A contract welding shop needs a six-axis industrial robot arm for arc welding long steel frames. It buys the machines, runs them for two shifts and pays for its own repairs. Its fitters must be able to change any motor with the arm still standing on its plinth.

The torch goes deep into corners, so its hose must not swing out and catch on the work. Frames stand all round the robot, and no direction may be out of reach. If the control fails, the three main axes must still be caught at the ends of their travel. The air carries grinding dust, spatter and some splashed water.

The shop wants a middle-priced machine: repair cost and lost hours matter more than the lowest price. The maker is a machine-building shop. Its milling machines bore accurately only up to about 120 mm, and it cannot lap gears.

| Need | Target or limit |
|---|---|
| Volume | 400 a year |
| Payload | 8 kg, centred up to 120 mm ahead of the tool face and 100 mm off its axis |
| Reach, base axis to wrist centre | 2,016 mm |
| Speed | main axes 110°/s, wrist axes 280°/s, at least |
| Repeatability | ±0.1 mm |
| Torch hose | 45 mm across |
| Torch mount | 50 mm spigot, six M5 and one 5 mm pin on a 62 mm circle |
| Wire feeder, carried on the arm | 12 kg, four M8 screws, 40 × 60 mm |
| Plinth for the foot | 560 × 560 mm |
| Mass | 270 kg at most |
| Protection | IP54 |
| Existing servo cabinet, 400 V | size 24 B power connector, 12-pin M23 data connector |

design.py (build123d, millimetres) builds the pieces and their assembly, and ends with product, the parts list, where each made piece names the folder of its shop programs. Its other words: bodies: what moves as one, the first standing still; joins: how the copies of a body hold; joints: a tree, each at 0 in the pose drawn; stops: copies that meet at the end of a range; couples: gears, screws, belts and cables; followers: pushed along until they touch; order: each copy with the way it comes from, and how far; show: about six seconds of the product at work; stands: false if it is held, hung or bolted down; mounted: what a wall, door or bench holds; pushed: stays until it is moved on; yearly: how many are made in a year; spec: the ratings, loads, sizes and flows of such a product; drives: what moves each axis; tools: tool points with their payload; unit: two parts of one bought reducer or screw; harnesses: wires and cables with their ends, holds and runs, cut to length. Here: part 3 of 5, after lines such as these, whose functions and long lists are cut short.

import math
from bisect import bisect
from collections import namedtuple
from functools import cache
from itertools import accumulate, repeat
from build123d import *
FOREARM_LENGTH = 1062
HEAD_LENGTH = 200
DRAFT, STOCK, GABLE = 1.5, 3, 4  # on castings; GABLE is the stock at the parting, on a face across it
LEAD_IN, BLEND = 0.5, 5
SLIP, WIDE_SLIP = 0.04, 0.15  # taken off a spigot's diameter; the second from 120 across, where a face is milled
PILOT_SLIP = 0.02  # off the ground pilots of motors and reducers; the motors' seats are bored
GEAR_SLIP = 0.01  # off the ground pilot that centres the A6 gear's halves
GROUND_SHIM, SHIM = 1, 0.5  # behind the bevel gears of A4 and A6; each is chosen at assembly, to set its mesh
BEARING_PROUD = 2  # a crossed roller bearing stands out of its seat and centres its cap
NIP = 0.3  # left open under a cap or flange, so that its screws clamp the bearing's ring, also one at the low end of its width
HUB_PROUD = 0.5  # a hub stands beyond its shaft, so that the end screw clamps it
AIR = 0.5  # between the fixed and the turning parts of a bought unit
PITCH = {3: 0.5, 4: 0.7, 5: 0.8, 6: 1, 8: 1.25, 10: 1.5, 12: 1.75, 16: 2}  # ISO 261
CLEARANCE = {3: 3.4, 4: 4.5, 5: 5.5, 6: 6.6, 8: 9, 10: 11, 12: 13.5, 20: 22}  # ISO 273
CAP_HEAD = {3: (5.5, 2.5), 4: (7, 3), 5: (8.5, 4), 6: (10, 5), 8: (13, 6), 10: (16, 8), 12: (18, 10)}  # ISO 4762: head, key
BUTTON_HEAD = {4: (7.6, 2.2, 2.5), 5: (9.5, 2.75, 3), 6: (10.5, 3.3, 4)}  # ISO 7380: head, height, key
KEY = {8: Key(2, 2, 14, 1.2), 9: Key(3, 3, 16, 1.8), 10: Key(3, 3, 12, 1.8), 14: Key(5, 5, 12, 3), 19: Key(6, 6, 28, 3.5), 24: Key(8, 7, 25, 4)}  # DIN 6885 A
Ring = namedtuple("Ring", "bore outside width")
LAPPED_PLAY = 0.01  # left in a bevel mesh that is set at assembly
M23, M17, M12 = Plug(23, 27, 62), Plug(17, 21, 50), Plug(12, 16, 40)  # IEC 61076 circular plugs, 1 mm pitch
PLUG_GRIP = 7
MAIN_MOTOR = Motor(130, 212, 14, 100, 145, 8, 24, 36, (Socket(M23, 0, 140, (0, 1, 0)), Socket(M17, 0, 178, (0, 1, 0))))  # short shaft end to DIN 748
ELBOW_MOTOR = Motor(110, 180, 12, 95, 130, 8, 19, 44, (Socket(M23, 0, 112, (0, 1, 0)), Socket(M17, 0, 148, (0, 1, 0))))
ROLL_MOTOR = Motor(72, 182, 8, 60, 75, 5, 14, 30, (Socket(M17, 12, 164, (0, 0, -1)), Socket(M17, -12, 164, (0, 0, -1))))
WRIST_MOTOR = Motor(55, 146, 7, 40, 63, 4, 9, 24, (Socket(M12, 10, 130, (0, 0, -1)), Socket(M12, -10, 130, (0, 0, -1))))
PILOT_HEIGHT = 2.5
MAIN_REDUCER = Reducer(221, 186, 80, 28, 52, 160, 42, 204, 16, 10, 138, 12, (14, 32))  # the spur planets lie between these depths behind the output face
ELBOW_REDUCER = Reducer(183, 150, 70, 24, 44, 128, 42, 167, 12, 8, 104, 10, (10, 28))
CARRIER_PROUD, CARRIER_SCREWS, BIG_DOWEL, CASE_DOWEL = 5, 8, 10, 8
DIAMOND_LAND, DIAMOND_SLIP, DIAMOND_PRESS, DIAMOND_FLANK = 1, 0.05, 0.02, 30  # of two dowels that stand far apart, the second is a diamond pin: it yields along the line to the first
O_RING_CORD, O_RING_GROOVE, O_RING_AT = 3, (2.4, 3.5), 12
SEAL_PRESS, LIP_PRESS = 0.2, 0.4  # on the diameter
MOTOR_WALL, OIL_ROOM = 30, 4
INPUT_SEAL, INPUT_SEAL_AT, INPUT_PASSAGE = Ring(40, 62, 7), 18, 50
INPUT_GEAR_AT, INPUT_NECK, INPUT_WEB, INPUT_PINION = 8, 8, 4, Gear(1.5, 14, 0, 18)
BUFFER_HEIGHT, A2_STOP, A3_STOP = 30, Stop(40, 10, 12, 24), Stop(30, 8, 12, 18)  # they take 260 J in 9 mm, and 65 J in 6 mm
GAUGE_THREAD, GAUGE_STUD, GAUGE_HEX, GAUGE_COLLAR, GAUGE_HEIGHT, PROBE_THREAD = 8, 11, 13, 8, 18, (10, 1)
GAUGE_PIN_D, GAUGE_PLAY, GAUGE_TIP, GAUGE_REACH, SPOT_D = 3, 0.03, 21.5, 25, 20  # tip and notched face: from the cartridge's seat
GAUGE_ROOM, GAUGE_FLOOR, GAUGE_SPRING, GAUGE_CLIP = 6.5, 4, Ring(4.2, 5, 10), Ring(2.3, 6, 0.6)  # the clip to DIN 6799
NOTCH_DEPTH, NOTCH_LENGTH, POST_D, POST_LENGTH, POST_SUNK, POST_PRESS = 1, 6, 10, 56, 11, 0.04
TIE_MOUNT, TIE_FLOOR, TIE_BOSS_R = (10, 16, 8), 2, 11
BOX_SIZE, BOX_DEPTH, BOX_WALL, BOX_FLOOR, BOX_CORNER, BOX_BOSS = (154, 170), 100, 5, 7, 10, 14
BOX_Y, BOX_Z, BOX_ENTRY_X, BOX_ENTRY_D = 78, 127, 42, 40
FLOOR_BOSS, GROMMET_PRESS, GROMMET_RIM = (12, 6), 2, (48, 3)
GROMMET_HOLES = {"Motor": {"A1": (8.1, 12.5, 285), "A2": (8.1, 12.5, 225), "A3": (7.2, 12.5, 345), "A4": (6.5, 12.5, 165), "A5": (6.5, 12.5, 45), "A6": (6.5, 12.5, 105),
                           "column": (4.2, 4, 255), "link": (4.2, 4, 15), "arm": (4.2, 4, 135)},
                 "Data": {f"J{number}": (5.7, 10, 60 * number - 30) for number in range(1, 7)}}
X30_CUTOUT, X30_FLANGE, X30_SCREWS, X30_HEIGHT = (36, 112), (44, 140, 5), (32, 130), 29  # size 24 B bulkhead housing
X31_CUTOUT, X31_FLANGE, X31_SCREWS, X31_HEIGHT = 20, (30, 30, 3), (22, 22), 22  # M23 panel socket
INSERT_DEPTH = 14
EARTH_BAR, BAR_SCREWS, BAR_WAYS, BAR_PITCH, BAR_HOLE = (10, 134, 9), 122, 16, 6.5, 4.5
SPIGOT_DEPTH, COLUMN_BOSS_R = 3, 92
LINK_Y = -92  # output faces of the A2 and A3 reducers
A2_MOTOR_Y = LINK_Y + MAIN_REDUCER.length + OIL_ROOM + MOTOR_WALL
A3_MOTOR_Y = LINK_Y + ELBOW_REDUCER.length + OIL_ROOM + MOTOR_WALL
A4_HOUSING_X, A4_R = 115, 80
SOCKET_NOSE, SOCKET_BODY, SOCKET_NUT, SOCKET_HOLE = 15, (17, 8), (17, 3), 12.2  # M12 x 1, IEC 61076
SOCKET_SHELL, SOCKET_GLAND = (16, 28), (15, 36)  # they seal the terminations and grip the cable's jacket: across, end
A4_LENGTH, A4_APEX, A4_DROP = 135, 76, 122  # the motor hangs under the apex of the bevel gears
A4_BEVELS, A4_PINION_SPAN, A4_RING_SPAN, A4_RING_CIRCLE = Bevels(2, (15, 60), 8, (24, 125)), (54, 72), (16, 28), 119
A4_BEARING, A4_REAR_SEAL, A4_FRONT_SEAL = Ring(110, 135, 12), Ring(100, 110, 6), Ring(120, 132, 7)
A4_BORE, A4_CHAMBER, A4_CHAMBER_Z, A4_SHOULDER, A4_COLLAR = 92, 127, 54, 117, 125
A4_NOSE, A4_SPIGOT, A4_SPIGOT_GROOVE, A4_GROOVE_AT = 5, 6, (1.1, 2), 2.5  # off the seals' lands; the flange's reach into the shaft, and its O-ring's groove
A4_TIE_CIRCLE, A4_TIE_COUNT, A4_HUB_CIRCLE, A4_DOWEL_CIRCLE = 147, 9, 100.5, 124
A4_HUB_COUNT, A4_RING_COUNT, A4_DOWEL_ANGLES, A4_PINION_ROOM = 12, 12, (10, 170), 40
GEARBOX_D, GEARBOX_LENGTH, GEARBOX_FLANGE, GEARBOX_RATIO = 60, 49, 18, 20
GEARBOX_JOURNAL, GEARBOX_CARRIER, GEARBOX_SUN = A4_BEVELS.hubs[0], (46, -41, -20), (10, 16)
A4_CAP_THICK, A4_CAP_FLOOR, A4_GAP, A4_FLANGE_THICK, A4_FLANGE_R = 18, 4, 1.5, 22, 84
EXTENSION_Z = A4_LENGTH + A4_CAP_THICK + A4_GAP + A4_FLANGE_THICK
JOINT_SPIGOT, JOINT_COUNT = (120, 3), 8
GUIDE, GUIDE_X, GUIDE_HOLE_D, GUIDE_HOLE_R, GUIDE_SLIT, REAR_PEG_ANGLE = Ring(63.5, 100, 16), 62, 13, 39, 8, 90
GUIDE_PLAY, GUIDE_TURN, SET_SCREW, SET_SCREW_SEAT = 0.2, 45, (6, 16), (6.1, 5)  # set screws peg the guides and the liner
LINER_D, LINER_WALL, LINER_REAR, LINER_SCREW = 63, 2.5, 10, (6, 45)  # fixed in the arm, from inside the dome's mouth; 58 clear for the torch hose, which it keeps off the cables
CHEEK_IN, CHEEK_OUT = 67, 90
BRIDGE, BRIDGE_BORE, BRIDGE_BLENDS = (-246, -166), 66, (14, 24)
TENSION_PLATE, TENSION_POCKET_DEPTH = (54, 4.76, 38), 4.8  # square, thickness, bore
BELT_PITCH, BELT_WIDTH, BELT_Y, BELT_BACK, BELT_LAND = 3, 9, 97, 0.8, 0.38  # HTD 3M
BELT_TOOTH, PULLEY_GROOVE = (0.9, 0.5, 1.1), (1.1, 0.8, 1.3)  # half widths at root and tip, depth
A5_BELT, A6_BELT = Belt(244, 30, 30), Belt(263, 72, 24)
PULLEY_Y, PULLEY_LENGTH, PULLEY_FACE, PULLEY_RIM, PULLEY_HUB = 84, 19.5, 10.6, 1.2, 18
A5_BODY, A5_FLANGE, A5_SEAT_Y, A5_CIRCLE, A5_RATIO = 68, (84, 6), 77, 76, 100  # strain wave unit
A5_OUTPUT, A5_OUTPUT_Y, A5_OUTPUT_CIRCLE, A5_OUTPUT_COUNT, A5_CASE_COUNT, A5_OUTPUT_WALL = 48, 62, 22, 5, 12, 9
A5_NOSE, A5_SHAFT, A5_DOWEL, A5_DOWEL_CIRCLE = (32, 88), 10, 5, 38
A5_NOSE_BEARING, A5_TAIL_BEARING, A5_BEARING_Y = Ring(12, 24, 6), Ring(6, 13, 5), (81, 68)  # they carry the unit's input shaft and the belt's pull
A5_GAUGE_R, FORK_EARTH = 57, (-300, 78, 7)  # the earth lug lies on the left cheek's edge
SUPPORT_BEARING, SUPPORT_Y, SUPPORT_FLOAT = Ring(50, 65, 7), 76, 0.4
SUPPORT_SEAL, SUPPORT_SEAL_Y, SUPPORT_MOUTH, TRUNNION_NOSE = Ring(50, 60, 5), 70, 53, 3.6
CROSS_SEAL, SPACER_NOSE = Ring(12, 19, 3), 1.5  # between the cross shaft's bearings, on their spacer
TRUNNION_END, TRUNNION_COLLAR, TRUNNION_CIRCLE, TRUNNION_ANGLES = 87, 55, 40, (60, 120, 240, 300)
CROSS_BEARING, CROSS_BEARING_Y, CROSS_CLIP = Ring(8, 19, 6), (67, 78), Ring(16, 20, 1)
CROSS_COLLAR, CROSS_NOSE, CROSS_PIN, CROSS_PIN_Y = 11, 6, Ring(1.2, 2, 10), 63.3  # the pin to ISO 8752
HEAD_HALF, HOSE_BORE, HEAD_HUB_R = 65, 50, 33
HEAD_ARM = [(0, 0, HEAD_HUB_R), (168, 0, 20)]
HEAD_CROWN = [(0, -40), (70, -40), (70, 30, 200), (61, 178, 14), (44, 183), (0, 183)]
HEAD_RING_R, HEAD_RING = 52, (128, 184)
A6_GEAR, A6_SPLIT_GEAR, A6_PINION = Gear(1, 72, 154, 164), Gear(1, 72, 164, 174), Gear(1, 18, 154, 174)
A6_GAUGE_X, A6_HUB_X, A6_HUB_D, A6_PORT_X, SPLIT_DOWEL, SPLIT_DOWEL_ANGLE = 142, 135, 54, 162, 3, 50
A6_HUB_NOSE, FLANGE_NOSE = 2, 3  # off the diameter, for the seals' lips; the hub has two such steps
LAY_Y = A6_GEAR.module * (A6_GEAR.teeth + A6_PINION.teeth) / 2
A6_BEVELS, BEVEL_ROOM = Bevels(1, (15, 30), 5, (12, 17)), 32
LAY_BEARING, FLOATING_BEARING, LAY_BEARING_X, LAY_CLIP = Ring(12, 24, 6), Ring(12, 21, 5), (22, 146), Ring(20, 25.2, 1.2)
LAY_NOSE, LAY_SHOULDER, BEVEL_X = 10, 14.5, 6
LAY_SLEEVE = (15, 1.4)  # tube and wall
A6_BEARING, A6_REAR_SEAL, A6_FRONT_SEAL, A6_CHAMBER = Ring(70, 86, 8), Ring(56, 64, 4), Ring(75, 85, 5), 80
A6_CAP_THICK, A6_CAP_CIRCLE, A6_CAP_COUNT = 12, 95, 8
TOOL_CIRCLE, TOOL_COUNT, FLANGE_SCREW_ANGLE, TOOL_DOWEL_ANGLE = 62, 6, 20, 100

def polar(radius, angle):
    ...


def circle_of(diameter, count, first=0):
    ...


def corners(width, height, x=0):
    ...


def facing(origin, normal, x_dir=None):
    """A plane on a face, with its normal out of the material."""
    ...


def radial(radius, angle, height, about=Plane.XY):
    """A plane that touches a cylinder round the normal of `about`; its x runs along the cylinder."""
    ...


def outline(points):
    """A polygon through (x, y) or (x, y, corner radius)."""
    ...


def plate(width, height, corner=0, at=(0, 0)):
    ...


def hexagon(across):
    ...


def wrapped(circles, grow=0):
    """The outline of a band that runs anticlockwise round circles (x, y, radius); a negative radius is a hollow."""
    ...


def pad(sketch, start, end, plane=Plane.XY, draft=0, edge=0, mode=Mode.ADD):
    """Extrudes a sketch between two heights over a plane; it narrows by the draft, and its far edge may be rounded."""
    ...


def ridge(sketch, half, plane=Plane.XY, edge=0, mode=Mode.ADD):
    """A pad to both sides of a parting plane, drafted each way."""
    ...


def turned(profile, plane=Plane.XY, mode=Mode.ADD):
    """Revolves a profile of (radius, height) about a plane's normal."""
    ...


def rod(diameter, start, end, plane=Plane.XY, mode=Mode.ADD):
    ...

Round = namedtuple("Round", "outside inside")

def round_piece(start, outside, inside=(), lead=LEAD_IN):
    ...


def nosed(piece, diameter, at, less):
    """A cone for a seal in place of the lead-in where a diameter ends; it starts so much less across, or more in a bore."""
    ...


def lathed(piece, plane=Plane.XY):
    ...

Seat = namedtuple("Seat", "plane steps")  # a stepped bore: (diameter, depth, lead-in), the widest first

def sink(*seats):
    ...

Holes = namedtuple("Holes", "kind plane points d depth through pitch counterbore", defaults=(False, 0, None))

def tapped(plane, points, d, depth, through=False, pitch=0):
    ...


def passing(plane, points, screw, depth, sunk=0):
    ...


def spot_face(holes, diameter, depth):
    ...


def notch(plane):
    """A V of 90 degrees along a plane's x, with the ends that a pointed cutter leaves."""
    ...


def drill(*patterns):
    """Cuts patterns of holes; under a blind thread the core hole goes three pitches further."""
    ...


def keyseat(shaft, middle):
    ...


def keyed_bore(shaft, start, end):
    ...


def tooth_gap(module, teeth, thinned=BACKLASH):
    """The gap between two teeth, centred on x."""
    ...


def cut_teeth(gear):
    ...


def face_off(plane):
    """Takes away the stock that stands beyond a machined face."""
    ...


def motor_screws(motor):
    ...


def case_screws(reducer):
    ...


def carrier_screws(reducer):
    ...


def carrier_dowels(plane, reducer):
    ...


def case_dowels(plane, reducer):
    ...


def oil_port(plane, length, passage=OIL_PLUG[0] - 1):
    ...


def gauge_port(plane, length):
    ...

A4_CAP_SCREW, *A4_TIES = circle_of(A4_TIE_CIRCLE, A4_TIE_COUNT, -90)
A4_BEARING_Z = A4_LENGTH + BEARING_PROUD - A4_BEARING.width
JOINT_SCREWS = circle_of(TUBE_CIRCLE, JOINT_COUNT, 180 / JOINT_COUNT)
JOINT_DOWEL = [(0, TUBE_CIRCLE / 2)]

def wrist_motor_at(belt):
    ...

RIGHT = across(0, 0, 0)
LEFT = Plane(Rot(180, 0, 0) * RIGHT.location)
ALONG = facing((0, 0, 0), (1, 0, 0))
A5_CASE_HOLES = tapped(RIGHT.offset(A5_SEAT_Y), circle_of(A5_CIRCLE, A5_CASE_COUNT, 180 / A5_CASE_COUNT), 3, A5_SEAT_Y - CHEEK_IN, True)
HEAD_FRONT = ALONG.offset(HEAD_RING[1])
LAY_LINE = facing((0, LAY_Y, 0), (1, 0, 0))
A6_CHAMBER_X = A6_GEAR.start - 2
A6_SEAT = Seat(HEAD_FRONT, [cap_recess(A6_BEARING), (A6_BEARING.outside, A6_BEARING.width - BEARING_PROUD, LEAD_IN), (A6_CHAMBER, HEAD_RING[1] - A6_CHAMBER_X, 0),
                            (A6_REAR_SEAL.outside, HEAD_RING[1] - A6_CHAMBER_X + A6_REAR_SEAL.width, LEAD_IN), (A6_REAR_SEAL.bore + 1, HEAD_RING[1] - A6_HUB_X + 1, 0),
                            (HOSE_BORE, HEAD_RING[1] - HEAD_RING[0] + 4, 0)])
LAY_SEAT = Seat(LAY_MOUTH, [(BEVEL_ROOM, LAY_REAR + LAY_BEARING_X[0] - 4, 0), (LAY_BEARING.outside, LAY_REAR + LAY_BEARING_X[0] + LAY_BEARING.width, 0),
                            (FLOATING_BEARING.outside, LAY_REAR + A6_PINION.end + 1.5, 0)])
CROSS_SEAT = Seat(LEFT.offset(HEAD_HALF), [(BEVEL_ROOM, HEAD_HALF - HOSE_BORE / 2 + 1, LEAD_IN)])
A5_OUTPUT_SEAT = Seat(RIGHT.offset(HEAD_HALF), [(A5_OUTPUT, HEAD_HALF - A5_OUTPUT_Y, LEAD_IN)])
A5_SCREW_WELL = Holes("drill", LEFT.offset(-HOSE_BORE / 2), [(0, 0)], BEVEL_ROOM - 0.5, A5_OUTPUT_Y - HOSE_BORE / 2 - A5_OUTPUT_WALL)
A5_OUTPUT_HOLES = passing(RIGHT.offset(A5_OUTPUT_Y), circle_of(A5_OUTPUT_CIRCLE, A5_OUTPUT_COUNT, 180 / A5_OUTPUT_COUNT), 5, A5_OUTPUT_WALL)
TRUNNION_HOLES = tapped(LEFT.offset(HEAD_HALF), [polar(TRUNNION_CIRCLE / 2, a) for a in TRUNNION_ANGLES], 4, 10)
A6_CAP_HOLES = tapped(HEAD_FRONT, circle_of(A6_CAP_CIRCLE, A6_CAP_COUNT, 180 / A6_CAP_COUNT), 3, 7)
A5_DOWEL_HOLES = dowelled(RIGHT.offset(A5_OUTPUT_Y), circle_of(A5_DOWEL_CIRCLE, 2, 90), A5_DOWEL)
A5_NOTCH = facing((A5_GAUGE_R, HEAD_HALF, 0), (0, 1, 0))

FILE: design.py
A6_GAUGE = gauge_port(facing((A6_GAUGE_X, 0, HEAD_RING_R - 1), (0, 0, 1)), HEAD_RING_R - A6_HUB_D / 2)
A6_GAUGE_FLAT = spot_face(A6_GAUGE[0], SPOT_D, 1)
# Grease goes in by one plug of each chamber and drives the old out by the other.
HEAD_PORTS = [oil_port(facing((x, y, side * outside), (0, 0, side)), outside - inside / 2 + 2)
              for x, y, outside, inside in ((A6_PORT_X, 0, HEAD_RING_R, A6_CHAMBER), (0, LAY_Y, HEAD_HUB_R, BEVEL_ROOM)) for side in (1, -1)]


@cache
def head_body():
    inner, outer = HOSE_BORE / 2 + 0.5, HEAD_HALF + STOCK
    with BuildPart() as arm:
        pad(wrapped(HEAD_ARM), inner - 2, outer + 2, RIGHT)
        top_view = [(-40, -inner), (-40, -outer), (A5_GAUGE_R + 5, -outer, 10), (A5_GAUGE_R + 21, 1 - HEAD_HALF, 10), (HEAD_RING[1], 1 - HEAD_HALF), (HEAD_RING[1], -inner)]
        ridge(outline(top_view), HEAD_HUB_R + 2, mode=Mode.INTERSECT)
        turned(HEAD_CROWN, ALONG, Mode.INTERSECT)
    with BuildPart() as head:
        turned([(0, HEAD_RING[0] - 3), (HEAD_RING_R, HEAD_RING[0] + 3, 12), (HEAD_RING_R, HEAD_RING[1] + 5), (0, HEAD_RING[1] + 5)], ALONG)
        ridge(plate(2 * (HEAD_RING[1] + GABLE), 3 * HEAD_RING_R), HEAD_RING_R + 2, mode=Mode.INTERSECT)
        for turn in (0, 180):
            add(Rot(turn, 0, 0) * arm.part)
            fillet(head.edges(Select.NEW), BLEND)
    return head.part


def make_swivel_head():
    with BuildPart() as head:
        add(head_body())
        for face in (HEAD_FRONT, RIGHT.offset(HEAD_HALF), LEFT.offset(HEAD_HALF)):
            face_off(face)
        sink(A6_SEAT, LAY_SEAT, CROSS_SEAT, A5_OUTPUT_SEAT, A6_GAUGE_FLAT)
        notch(A5_NOTCH)
        rod(LAY_CLIP.outside, LAY_BEARING_X[0] - LAY_CLIP.width - 0.1, LAY_BEARING_X[0], LAY_LINE, Mode.SUBTRACT)  # DIN 472 groove
        drill(A5_SCREW_WELL, A5_OUTPUT_HOLES, TRUNNION_HOLES, A6_CAP_HOLES, A5_DOWEL_HOLES, *A6_GAUGE, *[holes for pair in HEAD_PORTS for holes in pair])
    return head.part


# ================================================================ turned pieces of A4
def tip(gear):
    return gear.module * (gear.teeth + 2)


def lathe_piece(profile, *holes):
    with BuildPart() as piece:
        lathed(profile)
        drill(*holes)
    return piece.part


A4_BEARING_END, A4_CAP_END = A4_LENGTH + BEARING_PROUD, A4_LENGTH + A4_CAP_THICK
A4_SHAFT_Z, A4_HUB_Z, A4_SCREW_Z, A4_RING_Z = A4_CHAMBER_Z - 14, A4_BEARING_Z - A4_SPIGOT, A4_BEARING_Z + 26, A4_APEX + A4_RING_SPAN[1] + GROUND_SHIM
A4_LAND, A4_RECESS = A4_REAR_SEAL.bore - SLIP, A4_BEARING.bore + SLIP
A4_SHAFT_STEPS = round_piece(A4_SHAFT_Z, [(A4_LAND, A4_RING_Z), (A4_COLLAR, A4_HUB_Z), (A4_SHOULDER, A4_BEARING_Z)], [(A4_BORE, A4_HUB_Z), (A4_RECESS, A4_BEARING_Z)])
A4_SHAFT = nosed(nosed(A4_SHAFT_STEPS, A4_LAND, A4_SHAFT_Z, A4_NOSE), A4_RECESS, A4_BEARING_Z, -2 * LEAD_IN)
A4_SHAFT_HOLES = tapped(Plane.XY.offset(A4_HUB_Z), circle_of(A4_HUB_CIRCLE, A4_HUB_COUNT), 5, 9.5)
# The ring gear's screws lie in the oil, outside the wall that the flange's O-ring seals on; the flange's screws lie inside it, dry.
A4_RING_FIXING = passing(Plane.XY.offset(A4_BEARING_Z), circle_of(A4_RING_CIRCLE, A4_RING_COUNT, 180 / A4_HUB_COUNT), 3, A4_BEARING_Z - A4_RING_Z, A4_SPIGOT)
# The cap rests on the bearing's outer ring alone, and is steel so that it stays flat; its screws go in at 10 N m.
A4_CAP = round_piece(A4_LENGTH + NIP, [(2 * A4_R + 2, A4_CAP_END)],
                     [(A4_BEARING.outside + SLIP, A4_BEARING_END), (A4_CHAMBER, A4_CAP_END - A4_FRONT_SEAL.width), (A4_FRONT_SEAL.outside, A4_CAP_END)])
A4_CAP_FIXING = passing(Plane.XY.offset(A4_CAP_END), [A4_CAP_SCREW, *A4_TIES], 6, A4_CAP_THICK, A4_CAP_THICK - A4_CAP_FLOOR)
A4_FLANGE_STEPS = round_piece(A4_HUB_Z + NIP, [(A4_BEARING.bore, A4_BEARING_END), (A4_FRONT_SEAL.bore, EXTENSION_Z - A4_FLANGE_THICK), (2 * A4_FLANGE_R, EXTENSION_Z),
                                               (JOINT_SPIGOT[0] - SLIP, EXTENSION_Z + JOINT_SPIGOT[1])], [(A4_BORE, A4_SCREW_Z), (A4_HUB_CIRCLE + 10, EXTENSION_Z + JOINT_SPIGOT[1])])
A4_FLANGE = nosed(A4_FLANGE_STEPS, A4_FRONT_SEAL.bore, A4_BEARING_END, A4_NOSE)
A4_GROOVE_Z = A4_HUB_Z + A4_GROOVE_AT
A4_FLANGE_FIXING = passing(Plane.XY.offset(A4_SCREW_Z), A4_SHAFT_HOLES.points, 5, A4_SCREW_Z - A4_HUB_Z)
A4_FLANGE_HOLES = tapped(Plane.XY.offset(EXTENSION_Z), JOINT_SCREWS, 6, 12)
A4_FLANGE_DOWEL_HOLE = Holes("ream", Plane.XY.offset(EXTENSION_Z), JOINT_DOWEL, 6, 10)
GUIDE_RING = round_piece(0, [(GUIDE.outside - GUIDE_PLAY, GUIDE.width)], [(GUIDE.bore, GUIDE.width)], 1)
GUIDE_HOLES = Holes("drill", Plane.XY.offset(GUIDE.width), circle_of(2 * GUIDE_HOLE_R, 4), GUIDE_HOLE_D, GUIDE.width, True)
GUIDE_SCREW_HOLE = Holes("drill", radial(GUIDE.outside / 2, GUIDE_TURN, GUIDE.width / 2), [(0, 0)], SET_SCREW_SEAT[0], 20, True)
GUIDE_PEG_HOLE = Holes("drill", radial(GUIDE.outside / 2, -GUIDE_TURN, GUIDE.width / 2), [(0, 0)], *SET_SCREW_SEAT)

def make_a4_hollow_shaft():
    return lathe_piece(A4_SHAFT, A4_SHAFT_HOLES, A4_RING_FIXING)


def make_a4_bearing_cap():
    return lathe_piece(A4_CAP, A4_CAP_FIXING)


def make_a4_output_flange():
    with BuildPart() as flange:
        lathed(A4_FLANGE)
        o_ring_groove(A4_BEARING.bore, A4_GROOVE_Z, A4_SPIGOT_GROOVE)
        drill(A4_FLANGE_FIXING, A4_FLANGE_HOLES, A4_FLANGE_DOWEL_HOLE)
    return flange.part


def guide_slits():
    """The plugs pass the guide's bore before the liner is in, and each cable slips sideways into its hole."""
    return [Rot(0, 0, turn) * Pos(GUIDE.bore / 2, 0) * SlotCenterToCenter(GUIDE_HOLE_D, GUIDE_SLIT, mode=Mode.PRIVATE) for turn in range(0, 360, 90)]


@cache
def make_harness_guide():
    slits = guide_slits()
    with BuildPart() as guide:
        lathed(GUIDE_RING)
        drill(GUIDE_HOLES, GUIDE_SCREW_HOLE, GUIDE_PEG_HOLE)
        for slit in slits:
            pad(slit, 0, GUIDE.width, mode=Mode.SUBTRACT)
    return guide.part


def shim(blank, bore, points, screw):
    with BuildPart() as piece:
        pad(blank, 0, GROUND_SHIM)
        rod(bore + 0.4, 0, GROUND_SHIM, mode=Mode.SUBTRACT)
        drill(passing(Plane.XY.offset(GROUND_SHIM), points, screw, GROUND_SHIM))
    return piece.part


def make_ring_gear_shim():
    return shim(Circle(A4_BEVELS.hubs[1] / 2), A4_REAR_SEAL.bore, A4_RING_FIXING.points, 3)


def make_gearbox_shim():
    return shim(plate(ROLL_MOTOR.square, ROLL_MOTOR.square, 8), GEARBOX_D, motor_screws(ROLL_MOTOR), ROLL_MOTOR.screw)


LINER_LENGTH = FOREARM_LENGTH + BRIDGE[1] - LINER_REAR - 2
LINER_HOLE = Holes("drill", radial(LINER_D / 2, GUIDE_TURN, GUIDE_X + GUIDE.width / 2 - LINER_REAR), [(0, 0)], SET_SCREW_SEAT[0], LINER_WALL + 1, True)


def make_hose_liner():
    with BuildPart() as liner:
        rod(LINER_D, 0, LINER_LENGTH)
        rod(LINER_D - 2 * LINER_WALL, 0, LINER_LENGTH, mode=Mode.SUBTRACT)
        drill(LINER_HOLE)
    return liner.part


# ================================================================ turned pieces of the wrist
PULLEY_END = PULLEY_Y + PULLEY_LENGTH
CROSS_NOSE_Y, CROSS_COLLAR_Y, CROSS_END, LAY_END = LAY_Y + 11, CROSS_BEARING_Y[0] - SHIM - 1, PULLEY_END - HUB_PROUD, BEVEL_X + HUB_PROUD
TRUNNION = nosed(round_piece(HEAD_HALF - 2, [(BEVEL_ROOM - SLIP, HEAD_HALF), (SUPPORT_BEARING.bore, SUPPORT_Y + SUPPORT_BEARING.width), (TRUNNION_COLLAR, TRUNNION_END)],
                             [(CROSS_CLIP.bore, CROSS_BEARING_Y[0]), (CROSS_BEARING.outside, TRUNNION_END)]), SUPPORT_SEAL.bore, HEAD_HALF, TRUNNION_NOSE)
TRUNNION_GROOVE = (CROSS_CLIP.outside, PULLEY_Y, PULLEY_Y + CROSS_CLIP.width + 0.1)  # DIN 472
TRUNNION_FIXING = passing(Plane.XY.offset(TRUNNION_END), TRUNNION_HOLES.points, 4, TRUNNION_END - HEAD_HALF)
CROSS_SHAFT = round_piece(CROSS_NOSE_Y, [(CROSS_NOSE, CROSS_COLLAR_Y), (CROSS_COLLAR, CROSS_BEARING_Y[0] - SHIM), (CROSS_BEARING.bore, CROSS_END)], lead=0.3)
CROSS_KEY_Y, LAY_KEY_X = PULLEY_Y + 11, LAY_BEARING_X[0] - 7
CROSS_SHIM, LAY_SHIM = Ring(CROSS_BEARING.bore, 14, SHIM), Ring(LAY_NOSE, 16, SHIM)  # DIN 988
CROSS_END_HOLE = tapped(Plane.XY.offset(CROSS_END), [(0, 0)], 4, 8.5)
CROSS_PIN_HOLE = Holes("drill", radial(CROSS_NOSE / 2, 0, CROSS_PIN_Y), [(0, 0)], CROSS_PIN.outside, CROSS_NOSE, True)
SPACER_Y = CROSS_BEARING_Y[0] + CROSS_BEARING.width
CROSS_SPACER = nosed(round_piece(SPACER_Y, [(CROSS_SEAL.bore, CROSS_BEARING_Y[1])], [(CROSS_BEARING.bore + SLIP, CROSS_BEARING_Y[1])], 0.3), CROSS_SEAL.bore, SPACER_Y, SPACER_NOSE)
LAY_SPAN = (LAY_BEARING_X[0] + LAY_BEARING.width, LAY_BEARING_X[1])
LAY_SHAFT = round_piece(LAY_END, [(LAY_NOSE, LAY_BEARING_X[0] + HUB_PROUD), (LAY_BEARING.bore, LAY_SPAN[1] + FLOATING_BEARING.width), (LAY_SHOULDER, A6_PINION.start),
                                  (tip(A6_PINION), A6_PINION.end)], lead=0.3)
LAY_END_HOLE = tapped(facing((0, 0, LAY_END), (0, 0, -1)), [(0, 0)], 4, 8.5)
A6_PILOT, A6_BEARING_END, A6_CAP_END = HOSE_BORE + 4, HEAD_RING[1] + BEARING_PROUD, HEAD_RING[1] + A6_CAP_THICK
A6_BEARING_X = A6_BEARING_END - A6_BEARING.width
A6_LAND_X = A6_CHAMBER_X - A6_REAR_SEAL.width - 1.5
A6_GEAR_STEPS = round_piece(A6_HUB_X, [(A6_HUB_D, A6_LAND_X), (A6_REAR_SEAL.bore, A6_GEAR.start), (tip(A6_GEAR), A6_GEAR.end),
                                       (A6_PILOT - GEAR_SLIP, A6_BEARING_X + 2)], [(HOSE_BORE, A6_BEARING_X + 2)], 0.3)
A6_GEAR_BLANK = nosed(nosed(A6_GEAR_STEPS, A6_HUB_D, A6_HUB_X, A6_HUB_NOSE), A6_REAR_SEAL.bore, A6_LAND_X, A6_HUB_NOSE)
A6_GEAR_HOLES = tapped(Plane.XY.offset(A6_GEAR.end), circle_of(TOOL_CIRCLE, TOOL_COUNT, FLANGE_SCREW_ANGLE), 4, A6_GEAR.end - A6_GEAR.start, True)
A6_NOTCH = radial(A6_HUB_D / 2, 90, A6_GAUGE_X)
SPLIT_BLANK = round_piece(A6_SPLIT_GEAR.start, [(tip(A6_SPLIT_GEAR), A6_SPLIT_GEAR.end)], [(A6_PILOT, A6_SPLIT_GEAR.end)], 0.3)
BACKING_RING = round_piece(A6_SPLIT_GEAR.end, [(tip(A6_GEAR) - 5, A6_SPLIT_GEAR.end + 1), (A6_FRONT_SEAL.bore, A6_BEARING_X)], [(A6_PILOT, A6_BEARING_X)], 0.3)
SPLIT_DOWEL_AT = [polar(TOOL_CIRCLE / 2, SPLIT_DOWEL_ANGLE)]
SPLIT_HOLES, BACKING_HOLES = [[passing(Plane.XY.offset(end), A6_GEAR_HOLES.points, 4, end - start), Holes("ream", Plane.XY.offset(end), SPLIT_DOWEL_AT, SPLIT_DOWEL, end - start, True)]
                              for start, end in ((A6_SPLIT_GEAR.start, A6_SPLIT_GEAR.end), (A6_SPLIT_GEAR.end, A6_BEARING_X))]
TOOL_FLANGE = nosed(round_piece(A6_BEARING_X + NIP, [(A6_BEARING.bore, A6_BEARING_END), (A6_FRONT_SEAL.bore, HEAD_LENGTH)],
                                [(A6_PILOT, A6_BEARING_X + 2.5), (HOSE_BORE, HEAD_LENGTH)]), A6_FRONT_SEAL.bore, HEAD_LENGTH, FLANGE_NOSE)
TOOL_FACE = Plane.XY.offset(HEAD_LENGTH)
FLANGE_FIXING = passing(TOOL_FACE, A6_GEAR_HOLES.points, 4, HEAD_LENGTH - A6_BEARING_X, 5)
FLANGE_DOWEL_HOLE = Holes("ream", facing((*SPLIT_DOWEL_AT[0], A6_BEARING_X + NIP), (0, 0, -1)), [(0, 0)], SPLIT_DOWEL, 8)
TOOL_HOLES = tapped(TOOL_FACE, circle_of(TOOL_CIRCLE, TOOL_COUNT), 5, 8)
TOOL_DOWEL_HOLE = Holes("ream", TOOL_FACE, [polar(TOOL_CIRCLE / 2, TOOL_DOWEL_ANGLE)], 5, 6)
A6_CAP = round_piece(HEAD_RING[1] + NIP, [(2 * HEAD_RING_R, A6_CAP_END)],
                     [(A6_BEARING.outside, A6_BEARING_END), (A6_CHAMBER, A6_CAP_END - A6_FRONT_SEAL.width), (A6_FRONT_SEAL.outside, A6_CAP_END)])
A6_CAP_FIXING = passing(Plane.XY.offset(A6_CAP_END), A6_CAP_HOLES.points, 3, A6_CAP_THICK, 5)


def make_trunnion():
    with BuildPart() as trunnion:
        lathed(TRUNNION)
        rod(*TRUNNION_GROOVE, mode=Mode.SUBTRACT)
        drill(TRUNNION_FIXING)
    return trunnion.part


def make_cross_shaft():
    with BuildPart() as shaft:
        lathed(CROSS_SHAFT)
        keyseat(CROSS_BEARING.bore, CROSS_KEY_Y)
        drill(CROSS_END_HOLE, CROSS_PIN_HOLE)
    return shaft.part


def make_cross_shaft_spacer():
    return lathe_piece(CROSS_SPACER)


def make_pinion_shaft():
    with BuildPart() as shaft:
        lathed(LAY_SHAFT)
        keyseat(LAY_NOSE, LAY_KEY_X)
        drill(LAY_END_HOLE)
        cut_teeth(A6_PINION)
    return shaft.part


def make_pinion_shaft_sleeve():
    outside, wall = LAY_SLEEVE
    with BuildPart() as sleeve:
        rod(outside, *LAY_SPAN)
        rod(outside - 2 * wall, *LAY_SPAN, mode=Mode.SUBTRACT)
    return sleeve.part


def make_a6_gear():
    with BuildPart() as gear:
        lathed(A6_GEAR_BLANK)
        drill(A6_GEAR_HOLES)
        notch(A6_NOTCH)
        cut_teeth(A6_GEAR)
    return gear.part


def make_a6_split_gear():
    with BuildPart() as gear:
        lathed(SPLIT_BLANK)
        drill(*SPLIT_HOLES)
        cut_teeth(A6_SPLIT_GEAR)
    return gear.part


def make_a6_backing_ring():
    """A solid shoulder for the flange bearing's inner ring."""
    return lathe_piece(BACKING_RING, *BACKING_HOLES)


def make_tool_flange():
    return lathe_piece(TOOL_FLANGE, FLANGE_FIXING, TOOL_HOLES, TOOL_DOWEL_HOLE, FLANGE_DOWEL_HOLE)


def make_a6_bearing_cap():
    return lathe_piece(A6_CAP, A6_CAP_FIXING)


# ================================================================ gauge cartridge and tensioning plate
GAUGE = round_piece(-GAUGE_STUD, [(GAUGE_THREAD, 0), (GAUGE_HEX + 1.8, GAUGE_COLLAR), (PROBE_THREAD[0], GAUGE_HEIGHT)], lead=0.7)
GAUGE_RELIEF = (GAUGE_THREAD - 1.6 * PITCH[GAUGE_THREAD], -3, 0)
PROBE_RELIEF = (PROBE_THREAD[0] - 1.4 * PROBE_THREAD[1], GAUGE_COLLAR + 2, GAUGE_COLLAR)
CLIP_GROOVE = GAUGE_CLIP.width + 0.1
CLIP_PLACES = [-GAUGE_STUD - GAUGE_CLIP.width, GAUGE_FLOOR + GAUGE_SPRING.width]
CLIP_GROOVES = [CLIP_PLACES[0], CLIP_PLACES[1] + GAUGE_CLIP.width - CLIP_GROOVE]
GAUGE_PIN = [(0.3, -GAUGE_TIP), (GAUGE_PIN_D / 2, GAUGE_PIN_D / 2 - 0.3 - GAUGE_TIP), (GAUGE_PIN_D / 2, GAUGE_HEIGHT - 1)]
POST = round_piece(-POST_LENGTH, [(POST_D + POST_PRESS, 0)])


@cache
def make_gauge_cartridge():
    with BuildPart() as cartridge:
        lathed(GAUGE)
        pad(hexagon(GAUGE_HEX), -GAUGE_STUD, GAUGE_HEIGHT, mode=Mode.INTERSECT)
        for core, start, end in (GAUGE_RELIEF, PROBE_RELIEF):
            add(make_ring(core, 2 * GAUGE_HEX, end, start), mode=Mode.SUBTRACT)
        rod(GAUGE_PIN_D + GAUGE_PLAY, -GAUGE_STUD, GAUGE_HEIGHT, mode=Mode.SUBTRACT)
        rod(GAUGE_ROOM, GAUGE_FLOOR, GAUGE_HEIGHT, mode=Mode.SUBTRACT)
    return cartridge.part


@cache
def make_gauge_pin():
    with BuildPart() as pin:
        lathed(Round(GAUGE_PIN, []))
        for start in CLIP_GROOVES:
            add(make_ring(GAUGE_CLIP.bore, GAUGE_CLIP.outside, start + CLIP_GROOVE, start), mode=Mode.SUBTRACT)
    return pin.part


def make_gauge_spring():
    return make_ring(*GAUGE_SPRING)


@cache
def make_gauge_post():
    with BuildPart() as post:
        lathed(POST)
        notch(Plane.XY)
    return post.part


TENSION_HOLES = tapped(Plane.XY.offset(TENSION_PLATE[1]), motor_screws(WRIST_MOTOR), WRIST_MOTOR.screw, TENSION_PLATE[1], True)


@cache
def make_tensioning_plate():
    square, thickness, bore = TENSION_PLATE
    with BuildPart() as piece:
        pad(plate(square, square, 6), 0, thickness)
        rod(bore, 0, thickness, mode=Mode.SUBTRACT)
        drill(TENSION_HOLES)
    return piece.part


# ================================================================ servomotors: flange on z = 0, shaft toward -z
MotorInside = namedtuple("MotorInside", "room rotor journal stator brake resolver")


def inside_of(motor):
    between = lambda first, last: (round(first * motor.length), round(last * motor.length))
    return MotorInside(round(0.8 * motor.square), round(0.45 * motor.square), motor.shaft + 3, between(0.14, 0.62), between(0.68, 0.8), between(0.86, 0.94))


def octagon(square, diagonal, corner):
    half, short = square / 2, diagonal / math.sqrt(2) - square / 2
    return outline([(*tuple(Vector(*p).rotate(Axis.Z, turn))[:2], corner) for turn in (0, 90, 180, 270) for p in ((half, short), (short, half))])


def key_at(motor):
    return 2 + KEY[motor.shaft].length / 2 - motor.shaft_length


def shaft_hole(motor):
    return tapped(facing((0, 0, -motor.shaft_length), (0, 0, -1)), [(0, 0)], *((4, 9) if motor.shaft < ELBOW_MOTOR.shaft else (6, 17)))


def socket_mouth(motor, socket):
    stand = socket.plug.outside / 2 + (5 if motor is WRIST_MOTOR else 18)
    return facing(Vector(motor.square / 2 + stand, socket.across, socket.along) + Vector(socket.way) * socket.plug.outside, socket.way)


@cache
def make_motor_case(motor):
    inside, diagonal = inside_of(motor), motor.circle - CAP_HEAD[motor.screw][0] - 3
    with BuildPart() as case:
        pad(plate(motor.square, motor.square, motor.square / 10), 0, motor.flange)
        pad(octagon(motor.square - 3, diagonal - 3, 2), motor.flange, inside.brake[1] + 4)
        pad(octagon(motor.square, diagonal, 2), inside.stator[0], inside.stator[1])
        pad(octagon(motor.square, diagonal, 2), inside.stator[1] + 2, inside.brake[1])
        pad(octagon(motor.square, diagonal, 4), inside.brake[1] + 2, motor.length, edge=3)
        lathed(round_piece(-PILOT_HEIGHT, [(motor.pilot - PILOT_SLIP, 1)]))
        rod(inside.room, motor.flange, motor.length - 4, mode=Mode.SUBTRACT)
        rod(inside.journal + 0.1, -PILOT_HEIGHT, motor.flange, mode=Mode.SUBTRACT)
        drill(passing(Plane.XY.offset(motor.flange), motor_screws(motor), motor.screw, motor.flange))
    return case.part


@cache
def make_ring(bore, outside, end, start=0):
    with BuildPart() as ring:
        rod(outside, start, end)
        if bore:
            rod(bore, start, end, mode=Mode.SUBTRACT)
    return ring.part


def make_motor_stator(motor):
    inside = inside_of(motor)
    return make_ring(inside.rotor + 2 * AIR, inside.room, *inside.stator)


def make_motor_brake(motor):
    inside = inside_of(motor)
    return make_ring(inside.journal + 0.1, inside.room, *inside.brake)


def make_motor_resolver(motor):
    inside = inside_of(motor)
    return make_ring(inside.rotor - 6 + 2 * AIR, inside.room, *inside.resolver)


@cache
def make_motor_rotor(motor):
    inside = inside_of(motor)
    steps = [(motor.shaft, -5), (inside.journal, inside.stator[0]), (inside.rotor, inside.stator[1]), (inside.journal, inside.resolver[0]), (inside.rotor - 6, inside.resolver[1])]
    with BuildPart() as rotor:
        lathed(round_piece(-motor.shaft_length, steps, lead=0.3))
        keyseat(motor.shaft, key_at(motor))
        drill(shaft_hole(motor))
    return rotor.part


@cache
def make_motor_sockets(motor):
    first, last = motor.sockets
    side = radial(motor.square / 2, 0, (first.along + last.along) / 2)
    with BuildPart() as block:
        pad(plate(last.along - first.along + first.plug.outside + 2, abs(last.across - first.across) + first.plug.outside, 2), 0, 3, side)
        for socket in motor.sockets:
            mouth, size = socket_mouth(motor, socket), socket.plug.outside
            pad(plate(size, size - 1, 4, (0, -socket.across)), 2, mouth.origin.X - motor.square / 2 + size / 2, radial(motor.square / 2, 0, socket.along), edge=3)
            rod(socket.plug.thread, -size, 0, mouth)
            rod(socket.plug.thread - 3, -5, 0, mouth, Mode.SUBTRACT)
    return block.part


@cache
def make_plug(plug):
    """Its socket's mouth lies on z = 0."""
    end = plug.length - PLUG_GRIP
    with BuildPart() as body:
        lathed(round_piece(-PLUG_GRIP, [(plug.outside, 8), (plug.outside - 3, end - 9), (plug.outside - 1, end)], lead=0.8))
        rod(plug.thread, -PLUG_GRIP, 0, mode=Mode.SUBTRACT)
    return body.part


@cache
def make_key(shaft):
    with BuildPart() as key:
        with BuildSketch():
            SlotOverall(KEY[shaft].length, KEY[shaft].width)
        extrude(amount=KEY[shaft].height)
    return key.part


# ================================================================ reducers: output face on z = 0
def carrier_holes(reducer):
    return tapped(Plane.XY, carrier_screws(reducer), reducer.out_screw, 22)


def o_ring_groove(pilot, middle, size=O_RING_GROOVE):
    deep, wide = size
    add(make_ring(pilot - 2 * deep, pilot + 1, middle + wide / 2, middle - wide / 2), mode=Mode.SUBTRACT)


@cache
def make_reducer_case(reducer):
    outside = [(reducer.pilot - PILOT_SLIP, -reducer.seat), (reducer.flange, -reducer.flange_top), (reducer.pilot, -CARRIER_PROUD)]
    bore, pins = reducer.carrier + 0.1, reducer.carrier - 16
    with BuildPart() as case:
        lathed(round_piece(-reducer.length, outside, [(bore, -reducer.seat), (pins, -reducer.flange_top - 6), (bore, -CARRIER_PROUD)]))
        o_ring_groove(reducer.pilot, -reducer.seat - O_RING_AT)
        drill(passing(Plane.XY.offset(-reducer.flange_top), case_screws(reducer), reducer.case_screw, reducer.seat - reducer.flange_top))
        drill(case_dowels(facing((0, 0, -reducer.seat), (0, 0, -1)), reducer))
    return case.part


@cache
def make_reducer_carrier(reducer):
    full, waist = reducer.carrier - SLIP, reducer.carrier - 16 - 2 * AIR
    steps = [(full, -reducer.seat - 0.05), (waist, -reducer.flange_top - 5.95), (full, 0)]
    return lathe_piece(round_piece(-reducer.length, steps, [(reducer.bore, 0)]), carrier_holes(reducer), carrier_dowels(Plane.XY, reducer))


# Each input gear reaches from its motor's flange to the planets: A1's from the output side, A2's and A3's from the back.
Input = namedtuple("Input", "piece motor reach screw")
INPUTS = {"A1": Input("A1 input gear", MAIN_MOTOR, MOTOR_WALL + MAIN_REDUCER.planets[1], "Screw M6x40"),
          "A2": Input("Main input gear", MAIN_MOTOR, A2_MOTOR_Y - LINK_Y - MAIN_REDUCER.planets[0], "Screw M6x80"),
          "A3": Input("Elbow input gear", ELBOW_MOTOR, A3_MOTOR_Y - LINK_Y - ELBOW_REDUCER.planets[0], "Screw M6x60")}


def make_input_gear(axis):
    _, motor, reach, _ = INPUTS[axis]
    teeth = INPUT_PINION._replace(start=-reach, end=INPUT_PINION.end - reach)
    shank = min(teeth.end + INPUT_NECK, -motor.shaft_length - INPUT_WEB)
    with BuildPart() as gear:
        lathed(round_piece(-reach, [(tip(teeth), shank), (INPUT_SEAL.bore, -INPUT_GEAR_AT)], [(CLEARANCE[6], -INPUT_GEAR_AT)]))
        keyed_bore(motor.shaft, -motor.shaft_length, 0)
        cut_teeth(teeth)
    return gear.part


@cache
def make_o_ring(diameter, cord=O_RING_CORD):
    with BuildPart() as ring:
        Torus(diameter / 2, cord / 2)
    return ring.part


def make_gearbox_case():
    """Its seat lies on z = 0, the motor toward +z."""
    carrier, start, end = GEARBOX_CARRIER
    with BuildPart() as case:
        pad(plate(ROLL_MOTOR.square, ROLL_MOTOR.square, 8), 0, GEARBOX_FLANGE)
        lathed(round_piece(-GEARBOX_LENGTH, [(GEARBOX_D - SLIP, 1)]))
        o_ring_groove(GEARBOX_D, -O_RING_AT)
        sink(Seat(Plane.XY.offset(GEARBOX_FLANGE), [(ROLL_MOTOR.pilot, SPIGOT_DEPTH, LEAD_IN), (GEARBOX_JOURNAL + 0.1, GEARBOX_FLANGE + GEARBOX_LENGTH, 0)]))
        rod(carrier + 0.1, start - 0.05, end + 0.05, mode=Mode.SUBTRACT)
        drill(passing(Plane.XY.offset(GEARBOX_FLANGE), motor_screws(ROLL_MOTOR), ROLL_MOTOR.screw, GEARBOX_FLANGE))
    return case.part


def make_gearbox_output():
    """The bevel pinion is cut on its shaft; the cone's apex is the origin."""
    (carrier, start, end), (sun, reach) = GEARBOX_CARRIER, GEARBOX_SUN
    with BuildPart() as output:
        bevel_wheel(A4_BEVELS, 0, *A4_PINION_SPAN)
        rod(GEARBOX_JOURNAL, A4_PINION_SPAN[1], A4_DROP + start)
        lathed(round_piece(A4_DROP + start, [(carrier, A4_DROP + end)]))
        rod(sun + 2 * AIR, A4_DROP + end - reach, A4_DROP + end, mode=Mode.SUBTRACT)
    return output.part


def make_gearbox_sun():
    hub, (pinion, reach) = GEARBOX_CARRIER[2] - GEARBOX_FLANGE + 0.1, GEARBOX_SUN
    with BuildPart() as sun:
        lathed(round_piece(hub - reach, [(pinion, hub), (GEARBOX_JOURNAL, -5)]))
        keyed_bore(ROLL_MOTOR.shaft, -ROLL_MOTOR.shaft_length - 1, 0)
    return sun.part


A5_THREADS = tapped(facing((0, 0, A5_OUTPUT_Y), (0, 0, -1)), A5_OUTPUT_HOLES.points, 5, 8.5, True)
A5_CUP = (58, A5_OUTPUT_Y + 8, A5_SEAT_Y + 3)
A5_PULLEY_Y = A5_NOSE[1] + 1
A5_KEY_Y = (A5_PULLEY_Y + CROSS_END) / 2


def make_strain_wave_case():
    (flange, thick), (cup, first, last), (nose, end) = A5_FLANGE, A5_CUP, A5_NOSE
    seat, shoulder = A5_NOSE_BEARING.outside, A5_NOSE_BEARING.outside - 3
    inside = [(A5_OUTPUT + 0.1, first - 0.05), (cup + 0.1, last + 0.05), (shoulder, A5_BEARING_Y[0]), (seat, A5_BEARING_Y[0] + A5_NOSE_BEARING.width), (shoulder, end)]
    profile = round_piece(CHEEK_IN - 1, [(A5_BODY - SLIP, A5_SEAT_Y), (flange, A5_SEAT_Y + thick), (nose, end)], inside, 0.3)
    return lathe_piece(profile, passing(Plane.XY.offset(A5_SEAT_Y + thick), A5_CASE_HOLES.points, 3, thick))


def make_strain_wave_output():
    cup, first, last = A5_CUP
    with BuildPart() as output:
        lathed(round_piece(A5_OUTPUT_Y, [(A5_OUTPUT - SLIP, first), (cup, last)]))
        sink(Seat(Plane.XY.offset(last), [(cup - 7, 7, 0), (A5_TAIL_BEARING.outside, last - A5_BEARING_Y[1], 0), (A5_TAIL_BEARING.outside - 2, last - A5_BEARING_Y[1] + AIR, 0)]))
        drill(A5_THREADS, A5_DOWEL_HOLES._replace(plane=A5_THREADS.plane))
    return output.part


def make_wave_generator():
    cup, _, last = A5_CUP
    tail = A5_BEARING_Y[1] + A5_TAIL_BEARING.width
    steps = [(A5_TAIL_BEARING.bore, tail), (A5_TAIL_BEARING.bore + 2, tail + 1), (cup - 7 - 2 * AIR, last - AIR), (A5_NOSE_BEARING.bore + 3, A5_BEARING_Y[0]),
             (A5_NOSE_BEARING.bore, A5_PULLEY_Y), (A5_SHAFT, CROSS_END)]
    with BuildPart() as shaft:
        lathed(round_piece(A5_BEARING_Y[1], steps, lead=0.3))
        keyseat(A5_SHAFT, A5_KEY_Y)
        drill(CROSS_END_HOLE)
    return shaft.part


# ================================================================ belts, pulleys, bevel gears
@cache
def make_pulley(teeth, bore, start=PULLEY_Y):
    radius, (mouth, floor, deep) = teeth * BELT_PITCH / (2 * math.pi) - BELT_LAND, PULLEY_GROOVE
    first, last = BELT_Y - PULLEY_FACE / 2, BELT_Y + PULLEY_FACE / 2
    with BuildPart() as pulley:
        with BuildSketch(Plane.XY.offset(first)):
            Circle(radius)
            with PolarLocations(radius, teeth):
                add(outline([(0.2, mouth), (-deep, floor), (-deep, -floor), (0.2, -mouth)]), mode=Mode.SUBTRACT)
        extrude(amount=PULLEY_FACE)
        if teeth == A6_BELT.driven:
            lathed(round_piece(PULLEY_Y, [(CROSS_COLLAR + 1, PULLEY_Y + 4), (20, PULLEY_END)], lead=0.3))
        else:
            rod(PULLEY_HUB, start, first)
            rod(2 * radius + 5, first - PULLEY_RIM, first)
            rod(2 * radius + 5, last, last + PULLEY_RIM)
        keyed_bore(bore, PULLEY_Y, PULLEY_END)
    return pulley.part


def belt_path(belt):
    big, small = (n * BELT_PITCH / (2 * math.pi) for n in (belt.driven, belt.driver))
    return [(0, 0, big), (*wrist_motor_at(belt), small)]


@cache
def belt_teeth(belt):
    """Each tooth's place on the pitch line, and the belt's direction there."""
    line = wrapped(belt_path(belt)).wire()
    return [(line @ (k / belt.teeth), line % (k / belt.teeth)) for k in range(belt.teeth)]


def pulley_turn(belt, which):
    """The angle at which a pulley's groove takes a tooth of its belt."""
    centre, other = (Vector(circle[:2]) for circle in belt_path(belt)[::1 - 2 * which])
    tooth = max((place for place, _ in belt_teeth(belt)), key=lambda place: (place - other).length) - centre
    return math.degrees(math.atan2(tooth.Y, tooth.X))


def make_belt(belt):
    root, crest, deep = BELT_TOOTH
    tooth = [(-root, BELT_LAND), (-crest, BELT_LAND + deep), (crest, BELT_LAND + deep), (root, BELT_LAND)]
    inside = [place + way * along + way.rotate(Axis.Z, 90) * down for place, way in belt_teeth(belt) for along, down in tooth]
    with BuildPart() as loop:
        extrude(Pos(0, 0, BELT_Y) * Face(wrapped(belt_path(belt), BELT_BACK).wire(), [Wire.make_polygon(inside)]).moved(Pos(0, 0, -BELT_WIDTH / 2)), BELT_WIDTH, (0, 0, 1))
    return loop.part


def bevel_wheel(pair, which, front, back):
    """Straight teeth, the cones' apex at the origin."""
    teeth, m, hub = pair.teeth[which], pair.module, pair.hubs[which] / 2
    cone, length = math.atan2(teeth, pair.teeth[1 - which]), m * math.hypot(*pair.teeth) / 2
    sin, cos, toe = math.sin(cone), math.cos(cone), 1 - pair.face / length
    point = lambda share, height: (share * (length * sin + height * cos), share * (length * cos - height * sin))
    root, heel = point(toe, -1.6 * m), point(1, -1.6 * m)
    back_cone = Plane((0, 0, length / cos), (cos, 0, -sin), (sin, 0, cos)) * tooth_gap(m, teeth / cos, LAPPED_PLAY / (2 * m)).wire()
    gap = Solid.make_loft([scale(back_cone, share, about=(0, 0, 0), mode=Mode.PRIVATE).wire() for share in (toe - 0.1, 1.05)], True)
    turned([(0, front), (root[0], front), root, point(toe, m), point(1, m), heel, (hub, heel[1] + 0.5), (hub, back), (0, back)])
    with PolarLocations(0, teeth, 180 / teeth):
        add(gap, mode=Mode.SUBTRACT)


A4_RING_HOLES = tapped(Plane.XY.offset(A4_RING_SPAN[1]), A4_RING_FIXING.points, 3, 6.5)


def make_a4_ring_gear():
    with BuildPart() as gear:
        bevel_wheel(A4_BEVELS, 1, *A4_RING_SPAN)
        rod(A4_REAR_SEAL.bore, 0, A4_RING_SPAN[1], mode=Mode.SUBTRACT)
        drill(A4_RING_HOLES)
    return gear.part


def make_a6_bevel_pinion():
    with BuildPart() as gear:
        bevel_wheel(A6_BEVELS, 0, CROSS_NOSE_Y - LAY_Y, CROSS_COLLAR_Y - LAY_Y)
        rod(CROSS_NOSE, 0, CROSS_COLLAR_Y, mode=Mode.SUBTRACT)
        rod(CROSS_PIN.outside, -BEVEL_ROOM, BEVEL_ROOM, radial(0, 0, CROSS_PIN_Y - LAY_Y), Mode.SUBTRACT)
    return gear.part


def make_a6_bevel_gear():
    with BuildPart() as gear:
        bevel_wheel(A6_BEVELS, 1, BEVEL_X, LAY_BEARING_X[0] - SHIM)
        keyed_bore(LAY_NOSE, BEVEL_X, LAY_BEARING_X[0])
    return gear.part


# ================================================================ standard parts
def bearing_ring(bearing, half):
    """From half its section, in shares of the bearing's depth and width."""
    section_of = [((bearing.bore + out * (bearing.outside - bearing.bore)) / 2, along * bearing.width) for out, along in half]
    with BuildPart() as ring:
        turned(section_of + [(r, bearing.width - z) for r, z in section_of[::-1]])
    return ring.part


@cache
def make_inner_ring(bearing):
    return bearing_ring(bearing, [(0, 0.04), (0.04, 0), (0.32, 0), (0.32, 0.3), (0.18, 0.3)])


@cache
def make_outer_ring(bearing):
    """With the rolling elements and their shields."""
    return bearing_ring(bearing, [(1, 0.04), (0.96, 0), (0.7, 0), (0.7, 0.05), (0.325, 0.05), (0.325, 0.305), (0.185, 0.305)])


@cache
def make_shaft_seal(seal):
    """The air side on z = 0."""
    shape = [(0.93, 0), (1, 0.1), (1, 0.9), (0.93, 1), (0.72, 1), (0.72, 0.28), (0.3, 0.28), (0.3, 0.95), (0.16, 0.95), (0, 0.72), (0.14, 0.28), (0.14, 0)]
    lip, outside = seal.bore - LIP_PRESS, seal.outside + SEAL_PRESS
    with BuildPart() as ring:
        turned([((lip + out * (outside - lip)) / 2, along * seal.width) for out, along in shape])
    return ring.part

@cache
def make_slit_ring(clip):
    with BuildPart() as ring:
        add(make_ring(*clip))
        pad(plate(clip.outside, clip.bore / 3, at=(clip.outside / 2, 0)), 0, clip.width, mode=Mode.SUBTRACT)
    return ring.part


@cache
def make_screw(standard, d, length):
    if standard == "ISO4762":
        (head, key), height = CAP_HEAD[d], d
        top = [(head / 2, 0), (head / 2, 0.9 * d), (head / 2 - 0.1 * d, d)]
    else:
        head, height, key = BUTTON_HEAD[d]
        top = [(head / 2, 0), (head / 2, 0.15 * height), (0.7 * key, height, d / 8)]
    with BuildPart() as screw:
        turned([(0, -length), (0.4 * d, -length), (d / 2, 0.1 * d - length), (d / 2, 0), *top, (0, height)])
        pad(hexagon(key), 0.45 * height, height, mode=Mode.SUBTRACT)
    return screw.part


def make_set_screw(d, length):
    with BuildPart() as screw:
        lathed(round_piece(-length, [(d, 0)], lead=0.8))
        pad(hexagon(d / 2), -d / 2, 0, mode=Mode.SUBTRACT)
    return screw.part


@cache
def make_e_clip():
    with BuildPart() as clip:
        add(make_ring(*GAUGE_CLIP))
        pad(plate(GAUGE_CLIP.outside, 0.8 * GAUGE_CLIP.bore, at=(GAUGE_CLIP.outside / 2, 0)), 0, GAUGE_CLIP.width, mode=Mode.SUBTRACT)
    return clip.part


@cache
def make_gauge_cap():
    with BuildPart() as cap:
        lathed(round_piece(GAUGE_COLLAR, [(GAUGE_HEX, GAUGE_HEIGHT + 2)]))
        rod(PROBE_THREAD[0], GAUGE_COLLAR, GAUGE_HEIGHT + 1, mode=Mode.SUBTRACT)
    return cap.part


def make_earth_bar():
    width, length, height = EARTH_BAR
    ways = [((k - (BAR_WAYS - 1) / 2) * BAR_PITCH, 0) for k in range(BAR_WAYS)]
    with BuildPart() as bar:
        pad(plate(width, length), 0, height)
        drill(passing(Plane.XY.offset(height), circle_of(BAR_SCREWS, 2, 90), 5, height), Holes("drill", facing((width / 2, 0, height / 2), (1, 0, 0)), ways, BAR_HOLE, width))
        for y, _ in ways:  # the terminals' screws
            rod(BAR_HOLE + 1, 0, 3, facing((0, y, height), (0, 0, 1)))
    return bar.part


@cache
def make_m12_socket():
    """The panel's back lies on z = 0."""
    with BuildPart() as socket:
        pad(hexagon(SOCKET_BODY[0]), 0, -SOCKET_BODY[1])
        rod(SOCKET_SHELL[0], -SOCKET_SHELL[1], 0)
        pad(hexagon(SOCKET_GLAND[0]), -SOCKET_SHELL[1], -SOCKET_GLAND[1])
        lathed(round_piece(-1, [(M12.thread, SOCKET_NOSE)]))
        rod(M12.thread - 3, SOCKET_NOSE - 5, SOCKET_NOSE, mode=Mode.SUBTRACT)
    return socket.part


@cache
def make_socket_nut():
    with BuildPart() as nut:
        pad(hexagon(SOCKET_NUT[0]), 0, SOCKET_NUT[1])
        rod(M12.thread, 0, SOCKET_NUT[1], mode=Mode.SUBTRACT)
    return nut.part


@cache
def make_dowel(d, length):
    return lathe_piece(round_piece(0, [(d, length)], lead=d / 10))


def make_diamond_pin(d, length):
    """One half is pressed in; the other is relieved to two lands, which lie on y. It is captive between two blind holes."""
    waist = DIAMOND_LAND / 2 + d / 2 * math.tan(math.radians(DIAMOND_FLANK))
    with BuildPart() as pin:
        lathed(round_piece(0, [(d + DIAMOND_PRESS, length / 2), (d - DIAMOND_SLIP, length)], lead=d / 10))
        for side in (1, -1):
            relief = [(DIAMOND_LAND / 2, -d / 2), (waist, 0), (DIAMOND_LAND / 2, d / 2), (d, d / 2), (d, -d / 2)]
            pad(outline([(side * x, y) for x, y in relief]), length / 2, length, mode=Mode.SUBTRACT)
    return pin.part


@cache
def make_standoff(d, height):
    with BuildPart() as standoff:
        pad(hexagon(CAP_HEAD[d][0]), 0, height)
        rod(d, -2 * d, 0)
        rod(d, height - 2 * d, height, mode=Mode.SUBTRACT)
    return standoff.part


@cache
def make_clinch_nut():
    with BuildPart() as nut:
        turned([(2.5, -0.9), (3.2, -0.9), (3.2, 0), (4.35, 0), (4.35, 2), (2.5, 2)])
    return nut.part


@cache
def make_buffer(stop):
    rubber, thread, stud, _ = stop
    with BuildPart() as body:
        turned([(0, -stud), (thread / 2, -stud), (thread / 2, 0), (rubber / 2, 0), (rubber / 2, BUFFER_HEIGHT, 3), (0, BUFFER_HEIGHT)])
    return body.part


def panel_socket(body, flange, screws, screw, height):
    """The panel's outer face lies on z = 0."""
    with BuildPart() as socket:
        pad(body, -INSERT_DEPTH, height)
        pad(plate(*flange[:2], 3), 0, flange[2])
        pad(scale(body, 0.86, mode=Mode.PRIVATE), height - 12, height, mode=Mode.SUBTRACT)
        drill(passing(Plane.XY.offset(flange[2]), corners(*screws), screw, flange[2]))
    return socket.part


def make_motor_connector():
    return panel_socket(plate(X30_CUTOUT[0] - 1, X30_CUTOUT[1] - 1, 3), X30_FLANGE, X30_SCREWS, 4, X30_HEIGHT)


def make_data_connector():
    return panel_socket(Circle(X31_CUTOUT / 2 - 0.3), X31_FLANGE, X31_SCREWS, 3, X31_HEIGHT)


def make_grommet(box):
    """A slit leads to each hole; they are drawn shut."""
    rim, top = GROMMET_RIM[0], BOX_FLOOR + GROMMET_RIM[1]
    holes = [Holes("drill", Plane.XY.offset(top), [polar(*place)], d, top, True) for d, *place in GROMMET_HOLES[box].values()]
    return lathe_piece(round_piece(0, [(BOX_ENTRY_D + GROMMET_PRESS, BOX_FLOOR), (rim, top)], lead=1), *holes)


@cache
def make_tie_mount():
    length, width, height = TIE_MOUNT
    with BuildPart() as saddle:
        pad(plate(length, width, 1), 0, height)
        pad(plate(5, width), height - 3, height - 1.5, mode=Mode.SUBTRACT)
        drill(passing(Plane.XY.offset(height), [(0, 0)], 4, height, height - TIE_FLOOR))
    return saddle.part
